We need a small FPV quadcopter for the evenings that flying clubs run in sports halls. Members fly it through goggles from behind a net, always in the dry, sometimes over grass on a calm day. It belongs to the 105 mm class, measured diagonally from motor to motor. Expect about 50 a year. Ready to fly, it has to stay under 70 g and go into the clubs' case with its propellers on: 160 mm wide, 130 mm long and 65 mm high inside. I want thrust of at least twice the weight, six minutes of hover, and no more than 35 W at full throttle.

Two things are fixed, because the clubs already own them. The pack is a single 3.7 V, 750 mAh lithium pouch, rated 25C, or 50C in bursts, 50 x 25 x 8.5 mm and 19 g, with a two-contact plug good for 15 A, or 30 A in bursts. The camera with its video sender is a bare unit of two boards, 4.1 g, running on 5 V and 1 W. The boards are 19 mm wide and 0.8 mm thick, 4.7 mm apart from front face to front face. The front one is 14 mm high, and the rear one reaches 1 mm lower. There are no mounting holes. Its cloverleaf antenna is 26 mm across and starts 23.5 mm above the front board's foot. The camera should look up a little, so that the pilot still sees ahead when the craft leans forward.

People will land it badly, so reckon with a flat landing at 50 g. Packs get changed by hand between heats. Small motors wear out, and a member must be able to change one with a screwdriver and no soldering iron. Set-up is over an ordinary micro-USB cable, whose plug grip is 10.6 x 8.5 mm.

The designer's answer:

The fixed parts take 23.1 g of the 70 g. Everything else has to lift itself and them, with thrust to spare. Three loads matter: hover, full throttle at 35 W, and a flat landing at 50 g, when each motor tries to tear its arm down. I measure heights from the frame's underside.

**Room for the antenna between the propellers**

The antenna settles the layout. With the camera on the nose, its lowest wires are at about the height of the blades, so the 26 mm cloverleaf has to fit between the front propellers. A square of the 105 mm class has sides of about 75 mm. With 55 mm propellers that leaves a gap of 20 mm, which is too little. A rectangle 85 mm wide and 63 mm long leaves 30 mm in front and 8 mm between front and rear tips. Its diagonal is √(85² + 63²) = 106 mm. Turned the other way it would leave the antenna only those 8 mm. A 65 mm propeller would overlap its neighbour over the 63 mm spacing.

I drive the propellers directly with brushed coreless motors, 8.5 x 20 mm. Brushless motors would each need a three-phase speed controller; these need one transistor each. At 46,000 rpm unloaded on 3.7 V, the motor gives 3.7 V / 4,817 rad/s = 0.77 mN m per ampere. At 2.2 A that is 1.7 mN m, or about 1.5 after friction. At 28,000 rpm the shaft then delivers 4.4 W. A thrust of 33 g from a 55 mm disc needs 2.4 W ideally, so 33 g is a fair estimate. Hover takes 15.7 g each, and so about 0.7 mN m. Diagonal pairs turn the same way, and speeding up one pair yaws the craft.

**Where the cell goes**

On top of the stack, the 50 mm cell would run into the antenna and the receiver's aerial. I hang it lengthwise under the body in a 10 mm hook-and-loop strap, which opens by hand. The strap runs through two holders on the frame. Two foam pads, 1.5 mm thick, keep the pouch off the frame and stop it sliding. The price is that the craft lands on its pack, where a sharp stone could reach the bare pouch. So an ABS tray, 1.5 mm thick, covers the cell's underside and ends, with a gap for the leads. The strap runs through two notches in the tray's edges, holds cell and tray together and keeps the tray from sliding. The tray comes off with the cell and takes the next one. I leave off legs and propeller guards to save mass.

**An arm that carries a motor at 50 g**

A motor with propeller weighs 5.3 g, which makes 2.6 N at 50 g; I take 2.7 N to cover its leads. The cup and the arm's own weight add about 0.3 N. Each arm is two rails, 2.4 wide and 2.6 high, with a 3.4 mm slot between them. With their chamfered tops the pair has a section modulus of 4.9 mm³. From motor to body is 29.7 mm in front and about 31 mm at the rear, so the stress is at most 3.0 x 31 / 4.9 = 19 MPa. I allow 22 MPa for solid ABS bent along its layers, so an arm bears about 3.5 N. One bar 4.8 mm wide would be as strong up and down, but it would block the way out for the leads.

The front arms run straight into the nose, beside the camera. The rear ones are swept 25 degrees and run into the rear screw bosses. Straight ones would need a body that reaches back to the motors, and it can end 11 mm short of them.

The slot runs on through each motor cup as a slit. The cup has a 1.2 mm wall and an 8.4 mm bore, so it springs open by at least 0.1 mm and grips the can over 8.5 mm. The motor stands on a ledge with an open middle, through which a worn one is pushed out.

Frame, deck and tray are filament prints in ABS, as a mould makes no sense for 50 a year. The frame is printed flat on its underside, which puts the layers along the rails and round the cups. PLA softens at about 60 °C, too near the temperature of a hard-worked motor; ABS holds to nearly 100 °C.

**A camera without screw holes**

The boards lean back 8 degrees. The rear one reaches 1 mm lower over 4.7 mm, another 12 degrees, so the seat slopes 20 degrees and both boards stand on it. The rear board's edges slide into two slotted posts, 19.3 mm across and 1.0 mm wide for the 0.8 mm board. A rubber band passes between the boards, down through a window in the seat and under a tongue. Glue would hold better, but the clubs could not move a camera to another craft.

The jaws in front of the board hold only its lowest 3.4 mm closely, so 0.2 mm of play lets the camera nod by 3 to 4 degrees. The antenna clears the front right propeller by about 2 mm, at rest or nodded.

**The stack and its wiring**

The controller is an FR4 board, 20 x 33.5 mm, made by a board house. It carries the gyroscope, four motor transistors and a 5 V step-up for camera and receiver. It floats on four squares of soft foam tape, 2 mm thick, which put it at about 180 Hz. The rotors hover at 28,000 x √(15.7/33) = 19,300 rpm or more, which is 322 Hz. Collars round the bosses stop the board after 0.4 mm when a plug is pushed in.

Four threaded nylon standoffs, 12 mm long, carry the deck. Countersunk M3 x 10 screws enter from below, flush, so that no head presses on the pouch. Pan head M3 x 6 screws hold the deck. They reach 5.8 and 4.6 mm into the standoff, so their tips do not meet. A single long screw with a nut would release the standoffs too each time the deck came off. The receiver is tied under the deck, with 4.8 mm left above the motor plugs for their leads.

Each motor's twisted pair leaves through the cup's slit, runs along the arm and plugs into a corner of the controller. The plugs bear 2.5 A against 2.2 A; a blocked motor draws 5.9 A, and the firmware has to cut it. The battery socket is tied to the rear left standoff, so that changing packs does not pull on the solder joints.

Assembly goes upwards: motors, standoffs, foam, controller, the plugs on it, then the deck with its receiver. Camera, propellers, pads, cell and tray follow. To change a motor, the pilot first unhooks the camera and lays it ahead of the nose on its lead, because the antenna overhangs the front deck screws. The pilot then pulls the motor's propeller, moves the rear left motor's lead off the deck, takes out four deck screws, lifts the deck, unplugs the motor and pushes it up out of its cup.

**Against the brief**

- Class: met, 106 mm.
- Case: met; 140 x 118 mm over the turning propellers, and 56.1 mm from the strap to the aerial's tip, which leaves 8.9 mm.
- Mass: about 63 g by estimate, 2.7 g of it the cell's tray, and up to 66 g if the tray has to be thicker; to be weighed.
- Thrust: 4 x 33 / 63 = 2.1 times the weight, or 4 x 33 / 66 = 2.0 with the heaviest tray; to be tested.
- Hover: 80% of 750 mAh at about 4.8 A gives 7.5 minutes, or about 7 at 5.1 A with the heaviest tray; to be tested.
- Power: 4 x 2.2 A plus 0.5 A for the electronics, at 3.7 V, is 34 W. A fresh cell starts from 4.2 V, where 9.3 A would make 39 W, a miss. So the firmware caps the throttle at 3.7 V over the cell's voltage, 88% at 4.2 V, which keeps the 33 g of thrust. The motors then take 0.88 x 8.8 = 7.7 A from the cell, and 4.2 V x 7.7 A plus 1.9 W for the electronics is again 34 W. That leaves under 1 W on an estimated current, so it isn't shown: the first seconds at full throttle are to be measured. Over 35 W the cap must come down, and if the thrust then falls short, the motor or propeller must change. The 9.3 A is within the plug's 15 A and the cell's 18.8 A. Four motors starting together draw 4 x 5.9 + 0.5 = 24 A for a moment, within the bursts of 30 A and 37.5 A.
- Landing at 50 g: the arms hold, at 19 of 22 MPa. The pouch, its pads and its tray are to be tested.
- Pack by hand, motor without soldering: met, if spare motors come with their plugs crimped on.
- Camera looking up: met, 8 degrees, and still 4 when nodded forward.
- Micro-USB: to be tested with a pack connected. The tail is notched 11.6 mm wide for the 10.6 mm grip, but the battery plug hangs close to it: its corner is 5.2 mm from the middle, and the grip reaches 5.3 mm. Unless the USB socket's height lets the grip pass below the plug, the battery socket must move outward before release.

These weak spots stay open. Pressing on a propeller takes about 33 N, far above what an arm bears, so the cup must be backed up from below, and the motor held by its can when a propeller is pulled off. The cups hold the motors by friction alone, and warm ABS creeps; the grip left on a hot motor is to be measured, and a cup that lets go needs a clamp. Nylon screws relax and want retightening. A sharp stone that pierces the cell can set it alight. The tray leaves the cell's sides open, and in its notches only the strap covers the lower edges. I have yet to ask the clubs whether that will do over grass; if not, the tray needs side walls. Whether 1.5 mm is thick enough is to be found by test; a thicker tray must stay within what the thrust target leaves once thrust and mass are measured, by estimate 4 x 33 / 2 - 60 = 6 g. Pulling off the lens cap nods the camera until the jaws stop it. The propellers are open, so the net stays part of the safety. It does not guard the hands that change a pack, so after plugging in the firmware keeps the motors off until it has seen the radio's arming signal go from off to on, and once a computer has connected over USB, until the pack is unplugged.

I release no craft until the tray has passed its test, and none without the throttle cap, the cut-out for a blocked motor and the motor lock in its firmware.

design.py (build123d, millimetres) builds the pieces and their assembly, and ends with product, the parts list, where each made piece names the folder of its shop programs. Its other words: bodies: what moves as one, the first standing still; joins: how the copies of a body hold; joints: a tree, each at 0 in the pose drawn; loose: taken away before the rest moves; cables: drawn only; order: each copy with the way it comes from, and how far; show: about six seconds of the product at work; in_place: wound, tied or threaded where it sits; yearly: how many are made in a year; spec: the ratings, loads, sizes and flows of such a product; drives: what moves each axis; tools: tool points with their payload; balances: it walks, flies, swims or balances. Part 1 of 2:

FILE: design.py
"""105 mm FPV micro quadcopter: printed H-frame, four brushed motors, controller, receiver and camera."""
from math import atan2, cos, degrees, hypot, pi, radians, sin, tan

from build123d import *

# The nose points to -y; left and right are the craft's own. Heights count from the frame's underside.

# ---- Rotor and stack layout
MOTOR_X, MOTOR_Y = 42.5, 31.5
FRONT_SCREW, REAR_SCREW = (9.5, -17.5), (11.7, 17.3)
SCREWS = [(side * x, y) for x, y in (FRONT_SCREW, REAR_SCREW) for side in (-1, 1)]
SWEEP = degrees(atan2(MOTOR_Y - REAR_SCREW[1], MOTOR_X - REAR_SCREW[0]))  # the rear arms aim at the rear screws
# name: x, y, heading of the arm toward the body, spin (1: anticlockwise from above), blade angle
ROTORS = {
    "front right": (-MOTOR_X, -MOTOR_Y, 0, 1, -7),
    "front left": (MOTOR_X, -MOTOR_Y, 180, -1, 12),
    "rear left": (MOTOR_X, MOTOR_Y, 180 + SWEEP, 1, -10),
    "rear right": (-MOTOR_X, MOTOR_Y, -SWEEP, -1, 6),
}

# ---- Frame
RAIL_W, RAIL_H, RAIL_EDGE, SLOT_W = 2.4, 2.6, 0.4, 3.4
ARM_W = 2 * RAIL_W + SLOT_W
ARM_FILLET = 2
CUP_D, CUP_H, CUP_BORE, LEAD_IN = 10.8, 10.6, 8.4, 0.3  # the slit cup springs on an 8520 motor can; left as printed, its bore is 0.1 to 0.2 tighter still
LEDGE_H, LEDGE_BORE = 1.6, 6.4  # sets the motor's height and shields its leads
BODY_HALF, BODY_H = 12.8, 3.4
BAY_HALF = BODY_HALF - RAIL_W
BAY_FRONT, BAY_REAR, TAIL_Y = -15.6, 16.6, 20.4  # room under the controller
FLOOR_T, FLOOR_WINDOW, FLOOR_PITCH = 1.4, (6, 6), (9.5, 10.4)  # carries the controller's pads and keeps its pins off the cell
BOSS_D, BOSS_H, SCREW_HOLE = 6, 4.2, 3.3  # each spacer stands flat on its boss
COLLAR_D, COLLAR_H = 8.2, 3  # ties the boss into the arm, and stops the controller 0.4 down when a plug is pushed in
SINK_D = 6  # takes the base screw's head flush with the underside
USB_NOTCH_W, USB_NOTCH_Y = 11.6, 19  # clears a micro-B plug's grip of 10.6 x 8.5
NOSE_Y, NOSE_H, NOSE_FLAT = -MOTOR_Y - ARM_W / 2, 4, 2.2
LIP_L, LIP_H = 1.2, 2
CHEEK = [(-28, 4.8), (-23, 4.8), (-21, BODY_H)]  # y, z of the side rails' crest beside the camera
SEAT_ANGLE = 20
BACKREST_H, BACKREST_Y = 6.4, -23.4  # behind the transmitter board
POST_TOP, POST_WALL = 8, 1.6  # a post beside each edge of the transmitter board; heights run up the camera
JAW_TOP, JAW_LAP, JAW_PLAY, SIDE_PLAY = 3, 1, 0.2, 0.15  # each post's jaw reaches round in front of that edge
BAND_WINDOW, HOOK_W, HOOK_L, HOOK_T = (13.2, 4.8), 5, 4, 1.4  # the band drops through the seat and slips under a tongue of it
HOLDER_Y, HOLDER_BAR, HOLDER_H, HOLDER_PLAY = -3, 2, 2.6, 0.3  # strap holders

# ---- Deck and spacers
DECK_T, EAR_D = 1.4, 6
WAIST_HALF, WAIST_FRONT, WAIST_REAR = 8, -7.2, 7.4
FRONT_BAY_Y, REAR_BAY_Y, REAR_BAY_FLAT = -10.8, 12.6, 4
FRONT_EAR, REAR_EAR = (25, 195), (-40, 135)  # where the outer and the inner edge leave each ear
WINDOW_W, WINDOW_R, WINDOWS = 7.6, 0.4, [(-8.5, -1.4), (4.6, 9.7)]
WHIP_Y, WHIP_HOLE, NIB_D = 12.6, 1.2, 3.8
SPACER_L, SPACER_AF, SPACER_EDGE = 12, 5.5, 0.4  # nylon standoffs; their M3 thread runs right through

# ---- Nylon screws: ISO 7045 pan head above, ISO 7046 countersunk below; drawn up lightly, to about 25 N, which is 2 MPa on the prints
THREAD_D, THREAD_PITCH = 3, 0.5
HEAD_D, HEAD_H, HEAD_ROUND, CROSS_L, CROSS_W, CROSS_DEPTH = 5.6, 2.4, 1.5, 4.8, 0.8, 1.7
CROSS_TURNS = (-10, 0, 30, 0)
SCREW_L, BASE_SCREW_L, FLAT_HEAD_LAND, FLAT_CROSS_L = 6, 10, 0.2, 3.2  # they reach 4.6 and 5.8 into the spacer

# ---- Flight controller; places on it count from its middle
BOARD_W, BOARD_L, BOARD_T, BOARD_Y, BOARD_PLAY = 20, 33.5, 0.8, 1, 0.4
NOTCH_R, NOTCHES = BOSS_D / 2 + BOARD_PLAY, [(x, y - BOARD_Y) for x, y in SCREWS]  # its corners stay clear of bosses and spacers
MOUNT_W, MOUNT_T, MOUNT_R = 3.5, 2, 0.5
MOUNTS = [(0, -12.6), (0, 12.6), (-7.5, -1.2), (7.5, -1.2)]
PIN_PITCH, PIN_HOLE, PIN_D, PIN_L = 1.25, 0.5, 0.4, 2.3  # Molex PicoBlade 53047 sockets and 51021 plugs, 2.5 A on two 26 AWG wires
SOCKET_W, SOCKET_END, SOCKET_H, SOCKET_WALL, SOCKET_FLOOR, SOCKET_OFFSET = 3.2, 1.5, 4.2, 0.4, 1.2, 0.45
PLUG_TOP, PLUG_KEY, PLUG_GRIP = 5.4, 0.8, 0.04
PIN_ROW_X = 6.25
MOTOR_SOCKETS = {"front right": (-PIN_ROW_X, -12.5), "front left": (PIN_ROW_X, -12.5), "rear left": (PIN_ROW_X, 14), "rear right": (-PIN_ROW_X, 14)}
RADIO_SOCKET, CAMERA_SOCKET = (PIN_ROW_X, 2.5), (0, -15.6)
BATTERY_PADS, BATTERY_HOLE = [(-2, 9.4), (2, 9.4)], 1.15  # plus, minus
SPARE_PADS, SPARE_HOLE = [(-8.2, 9), (-8.2, 6.4)], 0.7  # 5 V and ground

# ---- Coreless motor, from the can's lower end
CAN_D, CAN_L, CAN_WALL, CAN_TOP, CAN_ROUND = 8.5, 20, 0.4, 0.6, 0.5
VENT_D, VENT_R, VENT_ANGLE = 0.9, 2.8, 62
NOSE_D, NOSE_OUT = 3, 1
SLEEVE_D, SLEEVE_BORE, SLEEVE_FOOT = 2.4, 1.8, 4.8
BUSH_L, BUSH_BORE = 1.6, 1.04
MAGNET_D, MAGNET_L = 6.2, 13
WINDING_D, WINDING_BORE, WINDING_FOOT, WINDING_L = 7.3, 6.6, 3.4, 15
DISC_T, DISC_HUB = 1.2, 1.5
COMMUTATOR_D, COMMUTATOR_L, SEGMENTS, SEGMENT_GAP = 2, 1.9, 5, 0.15
WASHER_D, WASHER_T = 2.2, 0.2
SHAFT_D, SHAFT_FOOT, SHAFT_OUT = 1, 1.1, 5
CAP_T, CAP_RIM, CAP_RIM_H = 1, 0.6, 3
BRUSH_T, BRUSH_W, BRUSH_L, BRUSH_Z, BRUSH_POST = 0.15, 0.6, 2.8, 2.1, 0.8
TERMINAL, TERMINAL_D, TERMINAL_L = (1.2, 0.7), 0.8, 1

# ---- Propeller, from the hub's underside
HUB_Z, HUB_D, HUB_H, HUB_BORE, HUB_EDGE, DIMPLE_D = 24.2, 4.1, 3.6, 0.97, 0.4, 1.2
PIP_D, PIP_H = 0.5, 0.3  # the gate's stub, in the dimple
# radius, leading edge (y, z), trailing edge (y, z), thickness
BLADE = [
    (0.6, 1.5, 2.8, -1.5, 0.7, 0.8),
    (3.5, 2.5, 2.9, -3.0, 0.7, 0.7),
    (7, 3.2, 3.0, -3.8, 0.6, 0.6),
    (10.5, 3.6, 2.9, -4.1, 0.5, 0.6),
    (14, 4.0, 2.8, -4.3, 0.6, 0.5),
    (17.5, 4.1, 2.7, -4.2, 0.8, 0.5),
    (21, 3.9, 2.6, -3.9, 1.1, 0.4),
    (24.5, 3.5, 2.6, -3.5, 1.4, 0.4),
    (28, 2.9, 2.6, -2.9, 1.6, 0.4),
]
PROP_D, CAMBER, TIP_ROUND = 55, 0.06, 1.5

# ---- Camera unit, from the sensor board's lower front edge: y runs aft, z up the board
CAMERA_Y, CAMERA_TILT = -31.5, 8
CAM_W, CAM_H, CAM_T, CAM_R, CAM_PITCH = 19, 14, 0.8, 0.3, 4.7
CAM_DROP = CAM_PITCH * tan(radians(SEAT_ANGLE - CAMERA_TILT))  # both boards stand on the sloping seat
TAB_X, TAB_W, TAB_TOP = -1.8, 4.6, 23.5
LENS_Z, LENS_BASE, LENS_BASE_T, LENS_NECK, LENS_NECK_L, LENS_THREAD = 7.5, 8, 1.6, 7.8, 4.2, 7
LENS_HEAD, LENS_HEAD_L, LENS_FRONT, GLASS_D, SENSOR = 10, 3.4, 9.4, 6, 4.4  # under the cap
LENS_CAP_D, LENS_CAP_L, LENS_CAP_END, LENS_CAP_ROUND, LENS_CAP_DISH = 11.6, 6, 1, 0.7, 9.4
MIC_AT, MIC_D, MIC_L, MIC_PINS = (-7.4, 7.6), 5.4, 3.6, [(-8.2, 8.3), (-8.2, 6.7)]
HEADER_AT, HEADER_W, HEADER_H, HEADER_PINS = (8.2, 7.4), 1.8, 4.4, [(8.2, 8.8), (8.2, 7.4), (8.2, 6)]
JOINT_D, JOINT_PIN = 1.2, 0.5
BUTTON_X, BUTTON = 6.4, (4.4, 1.6, 2.4)
SENDER_HOLES, SENDER_HOLE = [(6.2, 12.9), (7.8, 12.9)], 0.7
# x, z, width, height, thickness
SENSOR_PARTS = [(5.6, 11, 0.6, 1.1, 0.5), (6.8, 11.6, 0.6, 1.1, 0.5), (6.8, 9.9, 0.6, 1.1, 0.5)]
SENDER_FRONT_PARTS = [(-1.8, 12.4, 1.6, 1.4, 0.6), (1.2, 12.8, 1.4, 1, 0.6), (4.6, 12.4, 0.9, 1.6, 0.6), (2.9, 13, 1, 0.6, 0.4)]
SENDER_REAR_PARTS = [(-4.5, 8.4, 6, 6, 0.9), (4.6, 7, 3, 3, 1), (-1.8, 15, 2.6, 2.6, 0.7)]
STEM_D, STEM_L, STEM_PAD = 2, 3.4, 2.4
LOBE_W, LOBE_T, LOBE_CORNER, LOBE_START, LOBE_BANK = 0.9, 0.5, 1.3, -28, 35
LOBE = [(13.1, 0, 0.5), (11.8, 52, 7.2), (10.2, 110, 8.2)]  # radius, angle, height of a lobe's foot, middle and top
BAND_W, BAND_T, BAND_PLAY = 2.6, 0.9, 0.4

# ---- Receiver and its tie
RADIO_W, RADIO_L, RADIO_T, CHIP_T = 12, 26.8, 0.8, 1
CHIPS = [(1.6, -3.9, 7), (-2.6, 5.4, 4)]  # x, y, size; the tie draws their tops against the deck
RADIO_PORT, RADIO_PORT_AT, RADIO_PITCH, RADIO_PLUG_OUT = (4.3, 5, 2.9), (-2.8, -10.8), 1, 1.8  # JST SH, three ways
WHIP_D, WHIP_TOP = 0.6, 43
TIE_Y, TIE_W, TIE_T, TIE_ARCH, TIE_HEAD, TIE_TAIL = 1.4, 2.5, 1, 0.8, (3.6, 4.7, 5), 1.2

# ---- Cell, strap and battery plug
CELL_W, CELL_L, CELL_T, CELL_R, CELL_Y = 25, 50, 8.5, 2, 0
TRAY_T, TRAY_PLAY, LEAD_GAP_X, LEAD_GAP_W = 1.5, 0.5, 7.8, 6  # keeps sharp stones off the cell's underside and ends; the cell's leads pass through the gap
STRAP_W, STRAP_T, STRAP_LAP = 10, 0.8, 20
PAD_W, PAD_L, PAD_T, PAD_R, PAD_PITCH = 24, 6, 1.5, 2, 22.4  # between strap and base screws; they cushion the pouch and stop it sliding
POWER_BODY, POWER_PITCH, POWER_WALL, POWER_DEPTH, POWER_OUT = (7, 4.4, 7.5), 2.8, 0.6, 4.5, 2.5
POWER_TURN, POWER_NECK = 30, 3.6  # the socket is tied to a flat of the rear left spacer, its shroud under the deck's ear
ROUND, STEP = 0.5, 0.3  # edges and shallow steps of the small bought parts

# ---- Leads
WIRE_D, POWER_WIRE_D, TWIST, LAY = 0.8, 1.4, 8, 0.45  # thin-walled 26 and 20 AWG
COIL_AT, COIL_R, COIL_PITCH = (2.1, -20.1, 6.4), 2.7, 2  # the camera's lead is 50 long, and lies coiled behind the backrest

# ---- Heights and places that follow
CELL_FOOT = PAD_T + CELL_T
FRAME_Z = CELL_FOOT + TRAY_T + 2 * STRAP_T  # the craft rests on its strap's overlap
BOARD_Z = FLOOR_T + MOUNT_T
BOARD_TOP = BOARD_Z + BOARD_T
DECK_Z = BOSS_H + SPACER_L
RADIO_Z = DECK_Z - CHIP_T - RADIO_T
HOLDER_X = CELL_W / 2 + STRAP_T + HOLDER_PLAY
POWER_Y = (SPACER_AF + POWER_BODY[1]) / 2


def seat_height(y):
    return NOSE_H - (y - NOSE_Y - NOSE_FLAT) * tan(radians(SEAT_ANGLE))


CAMERA = Pos(0, CAMERA_Y, seat_height(CAMERA_Y)) * Rot(-CAMERA_TILT, 0, 0)
BAND_Y = (CAM_T + CAM_PITCH) / 2
BAND_FOOT = ((BAND_Y - BAND_W / 2) * sin(radians(CAMERA_TILT)) - seat_height(CAMERA_Y)) / cos(radians(CAMERA_TILT))
UP = (Align.CENTER, Align.CENTER, Align.MIN)
DOWN = (Align.CENTER, Align.CENTER, Align.MAX)


def facing(y):
    """A sketch plane across the camera at y: x, z as they are, and the normal forward."""
    return Plane.XZ.offset(-y)


def outboard(x):
    """The heading of a socket on the controller: its pins lie inboard and its key looks at the nearest edge."""
    return 0 if x > 0 else 180 if x < 0 else -90


def pin_row(ways):
    return [(0, (k - (ways - 1) / 2) * PIN_PITCH) for k in range(ways)]


# ======== Pieces that the maker makes
def make_frame():
    toe, heel = ((CAMERA * Pos(0, y, -CAM_DROP)).position for y in (CAM_PITCH, CAM_PITCH + CAM_T))  # the transmitter board's lower edges
    rest_y = heel.Y + (BACKREST_H - heel.Z) * tan(radians(CAMERA_TILT))
    with BuildPart() as frame:
        # twin-rail arms
        for x, y, heading, *_ in ROTORS.values():
            length = MOTOR_X - BAY_HALF if y < 0 else hypot(MOTOR_X - REAR_SCREW[0], MOTOR_Y - REAR_SCREW[1])
            with BuildSketch(Plane(Location((x, y, 0), heading) * Plane.YZ.location)) as rails:
                with GridLocations(RAIL_W + SLOT_W, 0, 2, 1):
                    Rectangle(RAIL_W, RAIL_H, align=(Align.CENTER, Align.MIN))
                chamfer(rails.vertices().group_by(Axis.Y)[-1], RAIL_EDGE)
            extrude(amount=length)
        # body plate, blended into the arms
        front_root = -MOTOR_Y + ARM_W / 2 - RAIL_EDGE
        rear_edge = lambda x: REAR_SCREW[1] + (x - REAR_SCREW[0]) * tan(radians(SWEEP)) - (ARM_W / 2 - RAIL_EDGE) / cos(radians(SWEEP))
        reach = BODY_HALF + 2 * ARM_FILLET
        with BuildSketch() as plate:
            Polygon((0, NOSE_Y), (BODY_HALF, NOSE_Y), (BODY_HALF, front_root - 1), (reach, front_root - 1), (reach, front_root), (BODY_HALF, front_root),
                    (BODY_HALF, rear_edge(BODY_HALF)), (reach, rear_edge(reach)), (reach, rear_edge(reach) + 1), (BODY_HALF, rear_edge(BODY_HALF) + 1),
                    (BODY_HALF, TAIL_Y), (0, TAIL_Y), align=None)
            fillet([v for v in plate.vertices() if abs(v.X - BODY_HALF) < 0.01 and min(abs(v.Y - front_root), abs(v.Y - rear_edge(BODY_HALF))) < 0.01], ARM_FILLET)
            mirror(about=Plane.YZ)
        extrude(amount=RAIL_H)
        # side rails, rising beside the camera
        with BuildSketch(Plane.YZ.offset(BAY_HALF), Plane.YZ.offset(-BODY_HALF)):
            Polygon((NOSE_Y, 0), (REAR_SCREW[1], 0), (REAR_SCREW[1], BODY_H), *reversed(CHEEK), (NOSE_Y, NOSE_H), align=None)
        extrude(amount=RAIL_W)
        # camera seat with its backrest, and the lip under the lens
        with BuildSketch(Plane.YZ):
            with Locations((NOSE_Y, heel.Z)):
                Rectangle(BACKREST_Y - NOSE_Y, BACKREST_H, align=(Align.MIN, Align.MIN))
        extrude(amount=BAY_HALF, both=True, mode=Mode.SUBTRACT)
        with BuildSketch(Plane.YZ):
            Polygon((NOSE_Y, 0), (BACKREST_Y, 0), (BACKREST_Y, BACKREST_H), (rest_y, BACKREST_H), (heel.Y, heel.Z), (toe.Y, toe.Z),
                    (NOSE_Y + NOSE_FLAT, NOSE_H), (NOSE_Y, NOSE_H), align=None)
        extrude(amount=BAY_HALF, both=True)
        with Locations((0, NOSE_Y - LIP_L / 2)):
            Box(2 * BODY_HALF, LIP_L, LIP_H, align=UP)
        # slotted posts, down which the transmitter board slides
        post_w, slot_front, slot_rear = JAW_LAP + SIDE_PLAY + POST_WALL, CAM_PITCH - JAW_PLAY, CAM_PITCH + CAM_T
        with BuildSketch(Plane(CAMERA * Plane.YZ.location).offset(CAM_W / 2 - JAW_LAP), Plane(CAMERA * Plane.YZ.location).offset(JAW_LAP - CAM_W / 2 - post_w)):
            Polygon((slot_front - POST_WALL, -2 * CAM_DROP), (slot_rear + POST_WALL, -2 * CAM_DROP), (slot_rear + POST_WALL, POST_TOP), (slot_front, POST_TOP),
                    (slot_front, JAW_TOP), (slot_front - POST_WALL, JAW_TOP), align=None)
        extrude(amount=post_w)
        with BuildSketch(Plane(CAMERA * Plane.YZ.location)):
            Polygon((slot_front, -CAM_DROP), (slot_rear, -CAM_DROP), (slot_rear, POST_TOP - 2 * LEAD_IN), (slot_rear + LEAD_IN, POST_TOP), (slot_front - LEAD_IN, POST_TOP),
                    (slot_front - LEAD_IN, JAW_TOP), (slot_front, JAW_TOP - 2 * LEAD_IN), align=None)
        extrude(amount=CAM_W / 2 + SIDE_PLAY, both=True, mode=Mode.SUBTRACT)
        with BuildSketch(Plane(CAMERA * facing(slot_front).location)):
            with Locations((0, POST_TOP)):
                Trapezoid(CAM_W + 2 * (SIDE_PLAY + LEAD_IN), 2 * LEAD_IN, 60, rotation=180, align=(Align.CENTER, Align.MIN))
        extrude(amount=slot_front - slot_rear, mode=Mode.SUBTRACT)
        # window in the seat, and the tongue that the band hooks under
        with BuildSketch(Plane(CAMERA)):
            with Locations((0, BAND_Y + BAND_W / 2 + BAND_PLAY)):
                Rectangle(*BAND_WINDOW, align=(Align.CENTER, Align.MAX))
        extrude(amount=NOSE_H, both=True, mode=Mode.SUBTRACT)
        with Locations((0, toe.Y)):
            Box(HOOK_W, HOOK_L, HOOK_T, align=(Align.CENTER, Align.MAX, Align.MIN))
        # bay under the controller
        with Locations((0, (BAY_FRONT + BAY_REAR) / 2, FLOOR_T)):
            Box(2 * BAY_HALF, BAY_REAR - BAY_FRONT, BODY_H, align=UP, mode=Mode.SUBTRACT)
        with BuildSketch():
            with GridLocations(*FLOOR_PITCH, 2, 2):
                RectangleRounded(*FLOOR_WINDOW, ARM_FILLET)
        extrude(amount=FLOOR_T, mode=Mode.SUBTRACT)
        with Locations((0, USB_NOTCH_Y)):
            Box(USB_NOTCH_W, TAIL_Y - USB_NOTCH_Y, RAIL_H, align=(Align.CENTER, Align.MIN, Align.MIN), mode=Mode.SUBTRACT)
        # bosses for the spacers, countersunk from below
        with Locations(*SCREWS):
            Cylinder(COLLAR_D / 2, COLLAR_H, align=UP)
            Cylinder(BOSS_D / 2, BOSS_H - LEAD_IN, align=UP)
            with Locations((0, 0, BOSS_H)):
                Cone(BOSS_D / 2, BOSS_D / 2 - LEAD_IN, LEAD_IN, align=DOWN)
            with Locations(Rot(180, 0, 0)):
                CounterSinkHole(SCREW_HOLE / 2, SINK_D / 2, BOSS_H, 90)
        # strap holders
        slot = STRAP_W + 4 * HOLDER_PLAY
        with Locations((0, HOLDER_Y)):
            with GridLocations(BAY_HALF + HOLDER_X + HOLDER_BAR, 0, 2, 1):
                Box(HOLDER_X + HOLDER_BAR - BAY_HALF, slot + 2 * HOLDER_BAR, HOLDER_H, align=UP)
            with GridLocations(2 * HOLDER_X - STRAP_T - 2 * HOLDER_PLAY, 0, 2, 1):
                Box(STRAP_T + 2 * HOLDER_PLAY, slot, BODY_H, align=UP, mode=Mode.SUBTRACT)
        # motor cups, slit toward the arm so that they spring and let the leads out
        cups = [Location((x, y, 0), heading) for x, y, heading, *_ in ROTORS.values()]
        with Locations(*cups):
            Cylinder(CUP_D / 2, CUP_H, align=UP)
            Cylinder(LEDGE_BORE / 2, CUP_H, align=UP, mode=Mode.SUBTRACT)
            with Locations((0, 0, CUP_H)):
                CounterSinkHole(CUP_BORE / 2, CUP_BORE / 2 + LEAD_IN, CUP_H - LEDGE_H, 60)
            Box(CUP_D, SLOT_W, CUP_H, align=(Align.MIN, Align.CENTER, Align.MIN), mode=Mode.SUBTRACT)
    return frame.part


def make_deck():
    def beside(screw, angle):
        return screw[0] + EAR_D / 2 * cos(radians(angle)), screw[1] + EAR_D / 2 * sin(radians(angle))

    front_out, front_in = (beside(FRONT_SCREW, angle) for angle in FRONT_EAR)
    rear_out, rear_in = (beside(REAR_SCREW, angle) for angle in REAR_EAR)
    flip = lambda p: (-p[0], p[1])
    with BuildPart() as deck:
        with BuildSketch():
            with BuildLine():
                for side in (lambda p: p, flip):
                    Line(side(front_in), side(front_out))
                    Polyline(*map(side, (front_out, (WAIST_HALF, WAIST_FRONT), (WAIST_HALF, WAIST_REAR), rear_out, rear_in)))
                    TangentArc(side((REAR_BAY_FLAT / 2, REAR_BAY_Y)), side(rear_in), tangent=side((1, 0)))
                Line((-REAR_BAY_FLAT / 2, REAR_BAY_Y), (REAR_BAY_FLAT / 2, REAR_BAY_Y))
                ThreePointArc(front_in, (0, FRONT_BAY_Y), flip(front_in))
            make_face()
            with Locations(*SCREWS):
                Circle(EAR_D / 2)
            with Locations((0, WHIP_Y)):
                Circle(NIB_D / 2)
                Circle(WHIP_HOLE / 2, mode=Mode.SUBTRACT)
            for front, rear in WINDOWS:
                with Locations((0, (front + rear) / 2)):
                    RectangleRounded(WINDOW_W, rear - front, WINDOW_R, mode=Mode.SUBTRACT)
        extrude(amount=DECK_T)
        with Locations((0, 0, DECK_T)), Locations(*SCREWS):
            CounterSinkHole(SCREW_HOLE / 2, SCREW_HOLE / 2 + LEAD_IN, DECK_T, 90)
    return deck.part


def make_controller():
    with BuildPart() as board:
        with BuildSketch():
            Rectangle(BOARD_W, BOARD_L)
            with Locations(*NOTCHES):
                Circle(NOTCH_R, mode=Mode.SUBTRACT)
            for (x, y), ways in [*((p, 2) for p in MOTOR_SOCKETS.values()), (CAMERA_SOCKET, 2), (RADIO_SOCKET, 3)]:
                with Locations(Location((x, y, 0), outboard(x))), Locations(*pin_row(ways)):
                    Circle(PIN_HOLE / 2, mode=Mode.SUBTRACT)
            with Locations(*BATTERY_PADS):
                Circle(BATTERY_HOLE / 2, mode=Mode.SUBTRACT)
            with Locations(*SPARE_PADS):
                Circle(SPARE_HOLE / 2, mode=Mode.SUBTRACT)
        extrude(amount=BOARD_T)
    return board.part


def make_pad():
    with BuildPart() as pad:
        with BuildSketch():
            RectangleRounded(PAD_W, PAD_L, PAD_R)
        extrude(amount=PAD_T)
    return pad.part


def make_tray():
    """A floor under the cell and a wall at each end; z = 0 is the cell's underside."""
    length = CELL_L + 2 * (TRAY_PLAY + TRAY_T)
    with BuildPart() as tray:
        with Locations((0, 0, -TRAY_T)):
            Box(CELL_W, length, TRAY_T + CELL_T, align=UP)
        fillet(tray.edges().filter_by(Axis.Z), CELL_R / 2)
        Box(CELL_W, length - 2 * TRAY_T, CELL_T, align=UP, mode=Mode.SUBTRACT)
        # gap for the cell's leads, open at the top
        with Locations((LEAD_GAP_X, length / 2, CELL_T)):
            Box(LEAD_GAP_W, 2 * TRAY_T, CELL_T / 2 + POWER_WIRE_D, align=DOWN, mode=Mode.SUBTRACT)
        # notches in which the strap reaches the cell and keeps the tray from sliding
        with Locations((0, HOLDER_Y - CELL_Y)):
            with GridLocations(CELL_W, 0, 2, 1):
                Box(2 * CELL_R, STRAP_W + 4 * HOLDER_PLAY, 2 * TRAY_T, mode=Mode.SUBTRACT)
    return tray.part


def make_mount():
    with BuildPart() as mount:
        with BuildSketch():
            RectangleRounded(MOUNT_W, MOUNT_W, MOUNT_R)
        extrude(amount=MOUNT_T)
    return mount.part


# ======== Bought: fasteners, sockets and plugs
def cross_recess(top, length):
    with BuildPart() as recess:
        for plane in (Plane.XZ, Plane.YZ):
            with BuildSketch(plane):
                Polygon((-CROSS_W / 2, top - CROSS_DEPTH), (CROSS_W / 2, top - CROSS_DEPTH), (length / 2, top), (-length / 2, top), align=None)
            extrude(amount=CROSS_W / 2, both=True)
    return recess.part


def make_screw():
    recess = cross_recess(HEAD_H, CROSS_L)
    with BuildPart() as screw:
        Cylinder(HEAD_D / 2, HEAD_H, align=UP)
        fillet(screw.edges().group_by(Axis.Z)[-1], HEAD_ROUND)
        Cylinder(THREAD_D / 2, SCREW_L, align=DOWN)
        chamfer(screw.edges().group_by(Axis.Z)[0], LEAD_IN)
        add(recess, mode=Mode.SUBTRACT)
    return screw.part


def make_base_screw():
    recess = cross_recess(0, FLAT_CROSS_L)
    with BuildPart() as screw:
        Cylinder(HEAD_D / 2, FLAT_HEAD_LAND, align=DOWN)
        with Locations((0, 0, -FLAT_HEAD_LAND)):
            Cone(THREAD_D / 2, HEAD_D / 2, (HEAD_D - THREAD_D) / 2, align=DOWN)
        Cylinder(THREAD_D / 2, BASE_SCREW_L, align=DOWN)
        chamfer(screw.edges().group_by(Axis.Z)[0], LEAD_IN)
        add(recess, mode=Mode.SUBTRACT)
    return screw.part


def make_spacer():
    with BuildPart() as spacer:
        Cylinder(SPACER_AF / 2 + 1.25 * SPACER_EDGE, SPACER_L, align=UP)
        chamfer(spacer.edges().filter_by(GeomType.CIRCLE), SPACER_EDGE)
        with BuildSketch():
            RegularPolygon(SPACER_AF / 2, 6, major_radius=False, rotation=30)
        extrude(amount=SPACER_L, mode=Mode.INTERSECT)
        with Locations(Pos(0, 0, SPACER_L), Rot(180, 0, 0)):
            CounterSinkHole(THREAD_D / 2, THREAD_D / 2 + LEAD_IN, SPACER_L / 2, 90)
    return spacer.part


def socket_length(ways):
    return (ways - 1) * PIN_PITCH + 2 * SOCKET_END


def make_socket(ways):
    with BuildPart() as socket:
        with Locations((SOCKET_OFFSET, 0)):
            Box(SOCKET_W, socket_length(ways), SOCKET_H, align=UP)
            with Locations((0, 0, SOCKET_FLOOR)):
                Box(SOCKET_W - 2 * SOCKET_WALL, socket_length(ways) - 2 * SOCKET_WALL, SOCKET_H, align=UP, mode=Mode.SUBTRACT)
                Box(SOCKET_W, PLUG_KEY, SOCKET_H, align=(Align.MIN, Align.CENTER, Align.MIN), mode=Mode.SUBTRACT)
        with Locations(*pin_row(ways)):
            Cylinder(PIN_D / 2, PIN_L, align=DOWN)
    return socket.part


def make_plug(ways):
    with BuildPart() as plug:
        with Locations((SOCKET_OFFSET, 0, SOCKET_FLOOR)):
            Box(SOCKET_W - 2 * SOCKET_WALL, socket_length(ways) - 2 * SOCKET_WALL + PLUG_GRIP, PLUG_TOP - SOCKET_FLOOR, align=UP)
            Box(SOCKET_W / 2, PLUG_KEY, PLUG_TOP - SOCKET_FLOOR, align=(Align.MIN, Align.CENTER, Align.MIN))
        with Locations((SOCKET_OFFSET, 0, PLUG_TOP)):
            Box(SOCKET_W, socket_length(ways), SOCKET_WALL, align=DOWN)
    return plug.part


def make_power_socket():
    w, t, h = POWER_BODY
    with BuildPart() as socket:
        Box(w, t, POWER_DEPTH, align=UP)
        Box(w, POWER_NECK, h, align=UP)
        fillet(socket.edges().filter_by(Axis.Z), STEP)
        Box(w - 2 * POWER_WALL, t - 2 * POWER_WALL, POWER_DEPTH, align=UP, mode=Mode.SUBTRACT)
        Box(PLUG_KEY, t, POWER_DEPTH, align=(Align.CENTER, Align.MIN, Align.MIN), mode=Mode.SUBTRACT)
    return socket.part


def make_power_plug():
    w, t, _ = POWER_BODY
    with BuildPart() as plug:
        Box(w, t, POWER_OUT, align=DOWN)
        fillet(plug.edges().filter_by(Axis.Z), STEP)
        Box(w - 2 * POWER_WALL + PLUG_GRIP, t - 2 * POWER_WALL, POWER_DEPTH, align=UP)
        Box(PLUG_KEY, t / 2, POWER_DEPTH, align=(Align.CENTER, Align.MIN, Align.MIN))
    return plug.part


def make_power_tie():
    """Drawn round the spacer, which stands on the origin, and the battery socket, so that no pull on the plug reaches the pigtail."""
    w, t, _ = POWER_BODY
    with BuildSketch() as bundle:
        RegularPolygon(SPACER_AF / 2, 6, major_radius=False)
        with Locations((0, POWER_Y)):
            RectangleRounded(w, t, STEP)
        make_hull()
    with BuildPart() as head:
        with Locations((0, POWER_Y + t / 2)):
            Box(TIE_HEAD[2], TIE_HEAD[0], TIE_HEAD[1], align=(Align.CENTER, Align.MIN, Align.CENTER))
            fillet(head.edges(), ROUND)
            Box(TIE_T, TIE_HEAD[0] + TIE_TAIL, TIE_W, align=(Align.CENTER, Align.MIN, Align.CENTER))
    with BuildPart() as tie:
        with BuildSketch():
            add(bundle.sketch)
            offset(amount=TIE_T)
            add(bundle.sketch, mode=Mode.SUBTRACT)
        extrude(amount=TIE_W / 2, both=True)
        add(head.part)
    return tie.part


# ======== Bought: coreless motor
def tube(outside, bore, foot, length):
    with BuildPart() as part:
        with BuildSketch(Plane.XY.offset(foot)):
            Circle(outside / 2)
            Circle(bore / 2, mode=Mode.SUBTRACT)
        extrude(amount=length)
    return part.part


def make_motor_can():
    with BuildPart() as can:
        Cylinder(CAN_D / 2, CAN_L, align=UP)
        fillet(can.edges().group_by(Axis.Z)[-1], CAN_ROUND)
        Cylinder(CAN_D / 2 - CAN_WALL, CAN_L - CAN_TOP, align=UP, mode=Mode.SUBTRACT)
        Hole(NOSE_D / 2)
        with PolarLocations(VENT_R, 2, VENT_ANGLE):
            Hole(VENT_D / 2)
    return can.part


def make_motor_sleeve():
    shoulder = SLEEVE_FOOT + MAGNET_L
    with BuildPart() as sleeve:
        with Locations((0, 0, shoulder)):
            Cylinder(SLEEVE_D / 2, MAGNET_L, align=DOWN)
            Cylinder(NOSE_D / 2, CAN_L + NOSE_OUT - shoulder, align=UP)
        fillet(sleeve.edges().group_by(Axis.Z)[-1], STEP)
        Cylinder(SLEEVE_BORE / 2, CAN_L + NOSE_OUT, align=UP, mode=Mode.SUBTRACT)
    return sleeve.part


def make_motor_bush():
    return tube(SLEEVE_BORE, BUSH_BORE, 0, BUSH_L)


def make_motor_magnet():
    return tube(MAGNET_D, SLEEVE_D, SLEEVE_FOOT, MAGNET_L)


def make_motor_cap():
    bore = CAN_D / 2 - CAN_WALL
    with BuildPart() as cap:
        Cylinder(bore, CAP_RIM_H, align=UP)
        with Locations((0, 0, CAP_T)):
            Cylinder(bore - CAP_RIM, CAP_RIM_H, align=UP, mode=Mode.SUBTRACT)
        with Locations((TERMINAL[0], 0)), GridLocations(0, 2 * TERMINAL[1], 1, 2):
            Cylinder(TERMINAL_D / 2, TERMINAL_L, align=DOWN)
    return cap.part


def make_motor_brush():
    """A sprung wire pair on its crimped post; it is drawn a little into the commutator on which it presses."""
    face = COMMUTATOR_D / 2 - BRUSH_T / 5
    with BuildPart() as brush:
        with Locations((face + BRUSH_T / 2, BRUSH_L - BRUSH_POST, CAP_T)):
            Cylinder(BRUSH_POST / 2, CAP_RIM_H - CAP_T, align=UP)
        with Locations((face, -BRUSH_POST, BRUSH_Z)):
            Box(BRUSH_T, BRUSH_L, BRUSH_W, align=Align.MIN)
    return brush.part


def make_motor_shaft():
    with BuildPart() as shaft:
        with Locations((0, 0, SHAFT_FOOT)):
            Cylinder(SHAFT_D / 2, CAN_L + SHAFT_OUT - SHAFT_FOOT, align=UP)
        chamfer(shaft.edges().filter_by(GeomType.CIRCLE), SHAFT_D / 10)
    return shaft.part


def make_motor_disc():
    with BuildPart() as disc:
        with Locations((0, 0, WINDING_FOOT)):
            Cylinder(WINDING_BORE / 2, DISC_T, align=UP)
            Cylinder(DISC_HUB / 2, COMMUTATOR_L, align=DOWN)
        Hole(SHAFT_D / 2)
    return disc.part


def make_motor_commutator():
    with BuildPart() as commutator:
        with BuildSketch(Plane.XY.offset(WINDING_FOOT)):
            Circle(COMMUTATOR_D / 2)
            Circle(DISC_HUB / 2, mode=Mode.SUBTRACT)
            with PolarLocations(COMMUTATOR_D / 2, SEGMENTS, 90):
                Rectangle(2 * SEGMENT_GAP, SEGMENT_GAP, mode=Mode.SUBTRACT)
        extrude(amount=-COMMUTATOR_L)
    return commutator.part


def make_motor_winding():
    return tube(WINDING_D, WINDING_BORE, WINDING_FOOT, WINDING_L)


def make_motor_washer():
    return tube(WASHER_D, SHAFT_D, WINDING_FOOT + DISC_T, WASHER_T)


# ======== Bought: propellers
def make_propeller(spin):
    with BuildPart() as blade:
        for radius, nose_y, nose_z, tail_y, tail_z, thick in BLADE:
            nose, chord = Vector(spin * nose_y, nose_z), Vector(spin * (tail_y - nose_y), tail_z - nose_z)
            skin = lambda s, side: nose + chord * s + Vector(0, 4 * CAMBER * chord.length * s * (1 - s) + side * thick * (0.15 + 0.9 * s**0.5 * (1 - s)))
            with BuildSketch(Plane.YZ.offset(radius)):
                with BuildLine():
                    for side in (1, -1):
                        Spline(*[skin(s, side) for s in (0, 0.2, 0.5, 0.8, 1)])
                    for s in (0, 1):
                        Line(skin(s, 1), skin(s, -1))
                make_face()
        loft()
        tip_half = BLADE[-1][1] + TIP_ROUND / 5
        with BuildSketch() as plan:
            Polygon((0, -4 * tip_half), (PROP_D / 2, -tip_half), (PROP_D / 2, tip_half), (0, 4 * tip_half), align=None)
            fillet(plan.vertices().group_by(Axis.X)[-1], 2 * TIP_ROUND)
        extrude(amount=2 * HUB_H, both=True, mode=Mode.INTERSECT)
    with BuildPart() as propeller:
        Cylinder(HUB_D / 2, HUB_H, align=UP)
        fillet(propeller.edges().filter_by(GeomType.CIRCLE), HUB_EDGE)
        with PolarLocations(0, 2):
            add(blade.part)
        Cylinder(HUB_BORE / 2, LEDGE_H + CAN_L + SHAFT_OUT - HUB_Z, align=UP, mode=Mode.SUBTRACT)
        with Locations((0, 0, HUB_H)):
            Cone(DIMPLE_D / 4, DIMPLE_D / 2, HUB_EDGE / 2, align=DOWN, mode=Mode.SUBTRACT)
        with Locations((0, 0, HUB_H - HUB_EDGE / 2)):
            Cone(PIP_D / 2, PIP_D / 4, PIP_H, align=UP)
    return propeller.part


# ======== Bought: camera and video transmitter
def make_sensor_board():
    with BuildPart() as board:
        with BuildSketch(facing(0)):
            with Locations((0, CAM_H / 2)):
                RectangleRounded(CAM_W, CAM_H, CAM_R)
            with Locations(*MIC_PINS, *HEADER_PINS):
                Circle(JOINT_PIN / 2, mode=Mode.SUBTRACT)
        extrude(amount=-CAM_T)
        for x, z, w, h, t in [*SENSOR_PARTS, (0, LENS_Z, SENSOR, SENSOR, CAM_T)]:
            with Locations((x, -t / 2, z)):
                Box(w, t, h)
    return board.part


def make_sender_board():
    with BuildPart() as board:
        with BuildSketch(facing(CAM_PITCH)) as outline:
            with Locations((0, CAM_H)):
                Rectangle(CAM_W, CAM_H + CAM_DROP, align=(Align.CENTER, Align.MAX))
            with Locations((TAB_X, CAM_H)):
                Rectangle(TAB_W, TAB_TOP - CAM_H, align=(Align.CENTER, Align.MIN))
            fillet(outline.vertices(), CAM_R)
            with Locations(*SENDER_HOLES):
                Circle(SENDER_HOLE / 2, mode=Mode.SUBTRACT)
        extrude(amount=-CAM_T)
        for x, z, w, h, t in SENDER_FRONT_PARTS:
            with Locations((x, CAM_PITCH - t / 2, z)):
                Box(w, t, h)
        for x, z, w, h, t in SENDER_REAR_PARTS:
            with Locations((x, CAM_PITCH + CAM_T + t / 2, z)):
                Box(w, t, h)
    return board.part


def soldered(pins):
    """Pins through the sensor board, with their solder domes in front."""
    with BuildPart() as joints:
        with Locations(*[(x, 0, z) for x, z in pins]):
            Sphere(JOINT_D / 2)
        split(bisect_by=facing(0), keep=Keep.TOP)
        with BuildSketch(facing(0)):
            with Locations(*pins):
                Circle(JOINT_PIN / 2)
        extrude(amount=-CAM_T)
    return joints.part


def make_microphone():
    joints = soldered(MIC_PINS)
    with BuildPart() as microphone:
        with BuildSketch(facing(CAM_T)):
            with Locations(MIC_AT):
                Circle(MIC_D / 2)
        extrude(amount=-MIC_L)
        add(joints)
    return microphone.part


def make_header():
    joints = soldered(HEADER_PINS)
    with BuildPart() as header:
        with BuildSketch(facing(CAM_T)):
            with Locations(HEADER_AT):
                RectangleRounded(HEADER_W, HEADER_H, ROUND)
        extrude(amount=CAM_T - CAM_PITCH)
        add(joints)
    return header.part


def make_button():
    w, t, h = BUTTON
    with BuildPart() as button:
        with Locations((BUTTON_X, CAM_PITCH + CAM_T + t / 2, CAM_H)):
            Box(w, t, h, align=DOWN)
            Box(w / 2, t / 2, h / 2, align=UP)
        fillet(button.edges().group_by(Axis.Z)[-1], STEP)
    return button.part


def make_lens_holder():
    with BuildPart() as holder:
        with BuildSketch(facing(0)):
            with Locations((0, LENS_Z)):
                RectangleRounded(LENS_BASE, LENS_BASE, ROUND)
        extrude(amount=LENS_BASE_T)
        with Locations(facing(0).location * Pos(0, LENS_Z)):
            Cylinder(LENS_NECK / 2, LENS_NECK_L, align=UP)
            Hole(LENS_THREAD / 2)
    return holder.part


def make_lens():
    with BuildPart() as lens:
        with Locations(facing(-LENS_FRONT).location * Pos(0, LENS_Z)):
            Cylinder(LENS_HEAD / 2, LENS_HEAD_L, align=DOWN)
            Cylinder(LENS_THREAD / 2, LENS_FRONT - LENS_BASE_T, align=DOWN)
            Cone(GLASS_D / 2, LENS_HEAD / 2 - STEP, CAM_T, align=DOWN, mode=Mode.SUBTRACT)
            Hole(GLASS_D / 2)
    return lens.part


def make_lens_glass():
    with BuildPart() as glass:
        with Locations(facing(-LENS_BASE_T).location * Pos(0, LENS_Z)):
            Cylinder(GLASS_D / 2, LENS_FRONT - LENS_BASE_T - STEP, align=UP)
        fillet(glass.edges().group_by(Axis.Y)[0], ROUND)
    return glass.part


def make_lens_cap():
    with BuildPart() as cap:
        with Locations(facing(-LENS_FRONT - LENS_CAP_END).location * Pos(0, LENS_Z)):
            Cylinder(LENS_CAP_D / 2, LENS_CAP_L, align=DOWN)
            fillet(cap.edges().group_by(Axis.Y)[0], LENS_CAP_ROUND)
            Cylinder(LENS_CAP_DISH / 2, STEP, align=DOWN, mode=Mode.SUBTRACT)
            with Locations((0, 0, -LENS_CAP_END)):
                Cylinder((LENS_HEAD - PLUG_GRIP) / 2, LENS_CAP_L, align=DOWN, mode=Mode.SUBTRACT)
    return cap.part


def make_cloverleaf():
    """Three skewed lobes of flat wire on a stem that is soldered astride the transmitter's tab; z = 0 is the tab's end."""
    foot, middle, top = (Vector(r * cos(radians(a)), r * sin(radians(a)), z) for r, a, z in LOBE)
    root, crown = Vector(STEM_D / 4, 0, foot.Z), Vector(0, 0, STEM_L - LOBE_W) + Vector(top.X, top.Y).normalized() * STEM_D / 4
    bow = Edge.make_three_point_arc(foot, middle, top)
    bow = bow.trim(LOBE_CORNER / bow.length, 1 - LOBE_CORNER / bow.length)
    with BuildPart() as lobe:
        with BuildLine() as path:
            low = Line(root, foot + (root - foot).normalized() * LOBE_CORNER)
            high = Line(top + (crown - top).normalized() * LOBE_CORNER, crown)
            Spline(low @ 1, bow @ 0, tangents=(low % 1, bow % 0))
            add(bow)
            Spline(bow @ 1, high @ 0, tangents=(bow % 1, high % 0))
        with BuildSketch(Plane(root, z_dir=low % 0, x_dir=(0, cos(radians(LOBE_BANK)), sin(radians(LOBE_BANK))))):
            Rectangle(LOBE_W, LOBE_T)
        sweep(path=path.wire())
    with BuildPart() as antenna:
        Cylinder(STEM_D / 2, STEM_L, align=UP)
        fillet(antenna.edges().group_by(Axis.Z)[-1], ROUND)
        with Locations((0, 0, LOBE_T / 2)):
            Box(TAB_W - 2 * STEP, CAM_T + LOBE_T, STEM_PAD, align=DOWN)
        Box(TAB_W, CAM_T, STEM_PAD, align=DOWN, mode=Mode.SUBTRACT)
        with PolarLocations(0, 3, LOBE_START):
            add(lobe.part)
    return antenna.part


def make_band():
    """One whole loop between the two boards: over the microphone and the header, down through the seat and under its tongue."""
    with BuildSketch() as core:
        with Locations(MIC_AT):
            Circle(MIC_D / 2)
        with Locations(HEADER_AT):
            RectangleRounded(HEADER_W, HEADER_H, ROUND)
        with Locations((0, BAND_FOOT)):
            Rectangle(HOOK_W, 1, align=(Align.CENTER, Align.MIN))
        make_hull()
    with BuildPart() as band:
        with BuildSketch(facing(BAND_Y)):
            add(core.sketch)
            offset(amount=BAND_T)
            add(core.sketch, mode=Mode.SUBTRACT)
        extrude(amount=BAND_W / 2, both=True)
    return band.part


# ======== Bought: receiver, tie, cell and strap
def make_radio_board():
    with BuildPart() as board:
        with BuildSketch():
            RectangleRounded(RADIO_W, RADIO_L, ROUND)
            with Locations((0, WHIP_Y)):
                Circle(WHIP_D / 2, mode=Mode.SUBTRACT)
        extrude(amount=RADIO_T)
    return board.part


def make_chip(size):
    with BuildPart() as chip:
        Box(size, size, CHIP_T, align=UP)
    return chip.part


def make_radio_port():
    l, w, h = RADIO_PORT
    with BuildPart() as port:
        Box(l, w, h, align=DOWN)
        with Locations((2 * SOCKET_WALL, 0, -h / 2)):
            Box(l, w - 2 * SOCKET_WALL, h - 2 * SOCKET_WALL, mode=Mode.SUBTRACT)
    return port.part


def make_radio_plug():
    l, w, h = RADIO_PORT
    with BuildPart() as plug:
        with Locations((2 * SOCKET_WALL - l / 2, 0, -h / 2)):
            Box(l - 2 * SOCKET_WALL + RADIO_PLUG_OUT, w - 2 * SOCKET_WALL + PLUG_GRIP, h - 2 * SOCKET_WALL, align=(Align.MIN, Align.CENTER, Align.CENTER))
        with Locations((l / 2 + RADIO_PLUG_OUT, 0, -h / 2)):
            Box(2 * SOCKET_WALL, w, h - 2 * SOCKET_WALL, align=(Align.MAX, Align.CENTER, Align.CENTER))
    return plug.part


def make_whip():
    with BuildPart() as whip:
        Cylinder(WHIP_D / 2, WHIP_TOP - RADIO_Z, align=UP)
    return whip.part


def make_tie():
    """Drawn round deck and receiver; z = 0 is the deck's underside."""
    under = RADIO_Z - DECK_Z
    with BuildSketch() as bundle:
        with BuildLine():
            Polyline((WAIST_HALF, DECK_T), (WAIST_HALF, 0), (RADIO_W / 2, under), (-RADIO_W / 2, under), (-WAIST_HALF, 0), (-WAIST_HALF, DECK_T))
            ThreePointArc((-WAIST_HALF, DECK_T), (0, DECK_T + TIE_ARCH), (WAIST_HALF, DECK_T))
        make_face()
    with BuildPart() as head:
        with Locations((-WAIST_HALF, 0, TIE_T / 3)):
            Box(*TIE_HEAD, align=(Align.MAX, Align.CENTER, Align.MAX))
        fillet(head.edges(), ROUND)
        with Locations((-WAIST_HALF, 0, under - TIE_T / 2)):
            Box(TIE_HEAD[0] + TIE_TAIL, TIE_W, TIE_T, align=(Align.MAX, Align.CENTER, Align.CENTER))
    with BuildPart() as tie:
        with BuildSketch(Plane.XZ):
            add(bundle.sketch)
            offset(amount=TIE_T)
            add(bundle.sketch, mode=Mode.SUBTRACT)
        extrude(amount=TIE_W / 2, both=True)
        add(head.part)
    return tie.part


def make_cell():
    with BuildPart() as cell:
        Box(CELL_W, CELL_L, CELL_T, align=DOWN)
        fillet(cell.edges().filter_by(Axis.Y), CELL_R)
        fillet(cell.edges().group_by(Axis.Y)[0] + cell.edges().group_by(Axis.Y)[-1], CELL_R / 2)
    return cell.part

def make_strap():
    """One loop: across between frame and cell, up through the holders, over their bars and round cell and tray, under which the hooks of one end
    lie on the pile of the other; z = 0 is the frame's underside."""
    with BuildSketch() as bundle:
        with Locations((0, -PAD_T - CELL_T / 2)):
            RectangleRounded(CELL_W, CELL_T, CELL_R)
        with Locations((0, -CELL_FOOT)):
            Rectangle(CELL_W - 2 * CELL_R, TRAY_T, align=(Align.CENTER, Align.MAX))  # the tray between its notches
        Rectangle(2 * (HOLDER_X + HOLDER_BAR), HOLDER_H, align=(Align.CENTER, Align.MIN))
        make_hull()
        with Locations((0, -STRAP_T)):
            Rectangle(2 * HOLDER_X, HOLDER_H + STRAP_T, align=(Align.CENTER, Align.MIN), mode=Mode.SUBTRACT)
    with BuildPart() as strap:
        with BuildSketch(Plane.XZ):
            add(bundle.sketch)
            offset(amount=STRAP_T)
            add(bundle.sketch, mode=Mode.SUBTRACT)
            with Locations((0, -FRAME_Z)):
                Rectangle(STRAP_LAP, 2 * STRAP_T, align=(Align.CENTER, Align.MIN))
        extrude(amount=STRAP_W / 2, both=True)
    return strap.part


# ======== Places
BASE = Pos(0, 0, FRAME_Z)
MOTORS = [BASE * Location((x, y, LEDGE_H), heading) for x, y, heading, *_ in ROTORS.values()]
CANS = [BASE * Pos(x, y, LEDGE_H) for x, y, *_ in ROTORS.values()]
HUBS = {name: BASE * Location((x, y, HUB_Z), angle) for name, (x, y, _, _, angle) in ROTORS.items()}
ON_CAMERA = BASE * CAMERA
ON_RADIO = BASE * Pos(0, 0, RADIO_Z)
ON_SPACER = BASE * Location((*REAR_SCREW, DECK_Z - POWER_DEPTH), POWER_TURN)
ON_POWER = ON_SPACER * Pos(0, POWER_Y)


def on_board(x, y):
    return BASE * Location((x, BOARD_Y + y, BOARD_TOP), outboard(x))


if __name__ == "__main__":
    spacer, screw, base_screw, socket, plug = make_spacer(), make_screw(), make_base_screw(), make_socket(2), make_plug(2)
    can, sleeve, bush, magnet, cap, brush = make_motor_can(), make_motor_sleeve(), make_motor_bush(), make_motor_magnet(), make_motor_cap(), make_motor_brush()
    shaft, disc, commutator, winding, washer = make_motor_shaft(), make_motor_disc(), make_motor_commutator(), make_motor_winding(), make_motor_washer()
    anticlockwise, clockwise, pad, mount = make_propeller(1), make_propeller(-1), make_pad(), make_mount()
    assembly = Compound(children=[
        BASE * make_frame(),  # Frame-1
        *[BASE * Pos(x, BOARD_Y + y, FLOOR_T) * mount for x, y in MOUNTS],  # Controller pad
        BASE * Pos(0, BOARD_Y, BOARD_Z) * make_controller(),  # Flight controller-1
        *[BASE * Pos(x, y, BOSS_H) * spacer for x, y in SCREWS],  # Spacer
        BASE * Pos(0, 0, DECK_Z) * make_deck(),  # Deck-1
        *[BASE * Location((x, y, DECK_Z + DECK_T), turn) * screw for (x, y), turn in zip(SCREWS, CROSS_TURNS)],  # Screw
        *[BASE * Pos(x, y) * Rot(180, 0, 0) * base_screw for x, y in SCREWS],  # Base screw
        *[place * can for place in CANS],  # Motor can
        *[place * sleeve for place in MOTORS],  # Motor sleeve
        *[place * Pos(0, 0, z) * bush for place in MOTORS for z in (SLEEVE_FOOT, CAN_L + NOSE_OUT - BUSH_L)],  # Motor bush
        *[place * magnet for place in MOTORS],  # Motor magnet
        *[place * cap for place in MOTORS],  # Motor end cap
        *[place * Rot(0, 0, turn) * brush for place in MOTORS for turn in (0, 180)],  # Motor brush
        *[place * shaft for place in MOTORS],  # Motor shaft
        *[place * disc for place in MOTORS],  # Motor rotor disc
        *[place * commutator for place in MOTORS],  # Motor commutator
        *[place * winding for place in MOTORS],  # Motor winding
        *[place * washer for place in MOTORS],  # Motor thrust washer
        HUBS["front right"] * anticlockwise,  # Front right propeller-1
        HUBS["front left"] * clockwise,  # Front left propeller-1
        HUBS["rear left"] * anticlockwise,  # Rear left propeller-1
        HUBS["rear right"] * clockwise,  # Rear right propeller-1
        *[on_board(*place) * socket for place in MOTOR_SOCKETS.values()],  # Motor socket
        *[on_board(*place) * plug for place in MOTOR_SOCKETS.values()],  # Motor plug
        on_board(*CAMERA_SOCKET) * socket,  # Camera socket-1
        on_board(*CAMERA_SOCKET) * plug,  # Camera plug-1
        on_board(*RADIO_SOCKET) * make_socket(3),  # Signal socket-1
        on_board(*RADIO_SOCKET) * make_plug(3),  # Signal plug-1
        ON_RADIO * make_radio_board(),  # Receiver board-1
        ON_RADIO * Pos(*CHIPS[0][:2], RADIO_T) * make_chip(CHIPS[0][2]),  # Receiver processor-1
        ON_RADIO * Pos(*CHIPS[1][:2], RADIO_T) * make_chip(CHIPS[1][2]),  # Receiver radio chip-1
        ON_RADIO * Pos(*RADIO_PORT_AT) * make_radio_port(),  # Receiver socket-1
        ON_RADIO * Pos(*RADIO_PORT_AT) * make_radio_plug(),  # Receiver plug-1
        ON_RADIO * Pos(0, WHIP_Y) * make_whip(),  # Receiver aerial-1
        BASE * Pos(0, TIE_Y, DECK_Z) * make_tie(),  # Cable tie-1
        ON_CAMERA * make_sensor_board(),  # Camera board-1
        ON_CAMERA * make_sender_board(),  # Transmitter board-1
        ON_CAMERA * make_header(),  # Camera header-1
        ON_CAMERA * make_microphone(),  # Microphone-1
        ON_CAMERA * make_button(),  # Channel button-1
        ON_CAMERA * make_lens_holder(),  # Lens holder-1
        ON_CAMERA * make_lens(),  # Lens barrel-1
        ON_CAMERA * make_lens_glass(),  # Lens glass-1
        ON_CAMERA * make_lens_cap(),  # Lens cap-1
        ON_CAMERA * Pos(TAB_X, CAM_PITCH + CAM_T / 2, TAB_TOP) * make_cloverleaf(),  # Cloverleaf antenna-1
        ON_CAMERA * make_band(),  # Camera band-1
        *[BASE * Pos(0, side * PAD_PITCH / 2, -PAD_T) * pad for side in (-1, 1)],  # Battery pad
        BASE * Pos(0, CELL_Y, -PAD_T) * make_cell(),  # Battery-1
        BASE * Pos(0, CELL_Y, -CELL_FOOT) * make_tray(),  # Battery tray-1
        BASE * Pos(0, HOLDER_Y) * make_strap(),  # Battery strap-1
        ON_POWER * make_power_socket(),  # Battery socket-1
        ON_POWER * make_power_plug(),  # Battery plug-1
        ON_SPACER * Pos(0, 0, POWER_DEPTH / 2) * make_power_tie(),  # Socket tie-1
    ])


# ======== Leads
def at(x, y, z):
    return Vector(x, y, z + FRAME_Z)


def lead(d, colour, points, first, last):
    """A wire through the points, leaving along first and arriving along last."""
    ways = [Vector(first), *(b - a for a, b in zip(points, points[2:])), Vector(last)]
    return {"d": d, "finish": f"{colour} plastic", "through": [["airframe", [round(v, 2) for v in p], [round(v, 3) for v in w.normalized()]] for p, w in zip(points, ways)]}


def twisted(route, first, start, end):
    """One wire of a pair that is twisted about the route, from start to end, where it drops into its plug."""
    core = Edge.make_spline(route, tangents=[first.normalized(), Vector(0, 0, -1)], scale=False)
    steps = 4 * round(core.length / TWIST)
    across, frames = start - route[0], []
    for k in range(steps + 1):
        along = core % (k / steps)
        across = (across - along * across.dot(along)).normalized()
        frames.append((core @ (k / steps), across, along.cross(across)))
    turn = steps * pi / 2 + atan2((end - route[-1]).dot(frames[-1][2]), (end - route[-1]).dot(across))
    return [start, *(p + (u * cos(turn * k / steps) + v * sin(turn * k / steps)) * LAY for k, (p, u, v) in enumerate(frames) if 0 < k < steps), end]


MOTOR_ROUTES = {
    "front right": [(-36, -29.8, 6.4), (-33, -27.2, 7.2), (-28, -26.6, 6.7), (-22, -23.8, 6.8), (-16, -23.2, 7), (-10, -22.2, 7.8), (-5.6, -20.4, 9.6), (-5, -17.4, 12.2), (-5.6, -13.6, 13)],
    "front left": [(35, -31.5, 2.6), (31, -31.2, 4), (26, -29, 4.5), (20.5, -27.5, 4.8), (16, -24, 6), (10, -22.2, 7.8), (5.6, -20.4, 9.6), (5, -17.4, 12.2), (5.6, -13.6, 13)],
    "rear left": [(35.6, 28.3, 2.8), (30, 25, 5.2), (24, 22.2, 10.6), (17.8, 20.2, 16.8), (12.6, 19, 21.4), (7.6, 18.2, 22.2), (3.6, 17.8, 20.4), (2.6, 17.2, 17),
                  (4.2, 15.8, 13.8)],  # its spare length arches over the screw
    "rear right": [(-35.6, 28.3, 3), (-31, 27, 4.6), (-24.4, 25, 5.3), (-18.4, 25.6, 6.4), (-12.6, 25.6, 8.8), (-8, 23.4, 12), (-6.6, 19, 14)],
}
SLACK = {  # the loop at the front right cup
    ("front right", "white"): [(-35.8, -30.6, 1.8), (-33.8, -31, 3.2), (-33.6, -32.8, 3.9), (-35.2, -33.7, 4.2), (-36.5, -32.2, 4.9)],
    ("front right", "black"): [(-35.8, -32, 1.8), (-35.1, -31.6, 4.2)],
}


def motor_leads():
    for motor, (name, (*_, spin, _)) in zip(MOTORS, ROTORS.items()):
        socket = on_board(*MOTOR_SOCKETS[name])
        for side, colour, pin in zip((1, -1), ("white", "black") if spin > 0 else ("#d8323c", "#2a86d0"), reversed(pin_row(2))):
            start, slit, middle = ((motor * Pos(x, side * y, -TERMINAL_L / 2)).position for x, y in ((TERMINAL[0] + TERMINAL_D / 2, TERMINAL[1]), (CAN_D / 2, LAY), (CAN_D / 2, 0)))
            route = [*(at(*p) for p in MOTOR_ROUTES[name]), (socket * Pos(0, 0, PLUG_TOP)).position]
            end = (socket * Pos(*pin, PLUG_TOP)).position
            if slack := [at(*p) for p in SLACK.get((name, colour), [])]:
                way = [slit, *slack, *twisted(route, route[1] - slack[-1], route[0] + Vector(-side * LAY, 0, 0), end)]
            else:
                way = twisted([middle, *route], slit - start, slit, end)
            yield lead(WIRE_D, colour, [start, *way], slit - start, (0, 0, -1))


def power_leads():
    loops = [[(-2.3, 12.6, 8.6), (-3, 17.4, 10.8), (-4.6, 20.2, 15.2), (-3.9, 20.2, 20.2), (0, 20.4, 22.2), (4.8, 20.7, 23)],
             [(1.5, 12.8, 8.6), (-0.8, 17.6, 11.2), (-2.6, 21, 15.2), (-1.2, 22.2, 19.8), (3, 22.6, 22.4), (7.4, 22.5, 23)]]
    bow = [(29, -4.4), (30.6, -0.6), (29.2, 3.2), (25.6, 5)]  # y, z of the cell's own lead, aft of the tail
    for side, colour, (px, py), loop in zip((-1, 1), ("#e8452c", "black"), BATTERY_PADS, loops):
        top, foot = ((ON_POWER * Pos(side * POWER_PITCH / 2, 0, z)).position for z in (POWER_BODY[2], -POWER_OUT))
        yield lead(POWER_WIRE_D, colour, [at(px, BOARD_Y + py, BOARD_TOP), *(at(*p) for p in loop), top], (0, 0, 1), (0, 0, -1))
        x = foot.X - POWER_PITCH / 2
        yield lead(POWER_WIRE_D, colour, [at(x, CELL_Y + CELL_L / 2, -PAD_T - CELL_T / 2), *(at(x, y, z) for y, z in bow), foot], (0, 1, 0), (0, 0, 1))
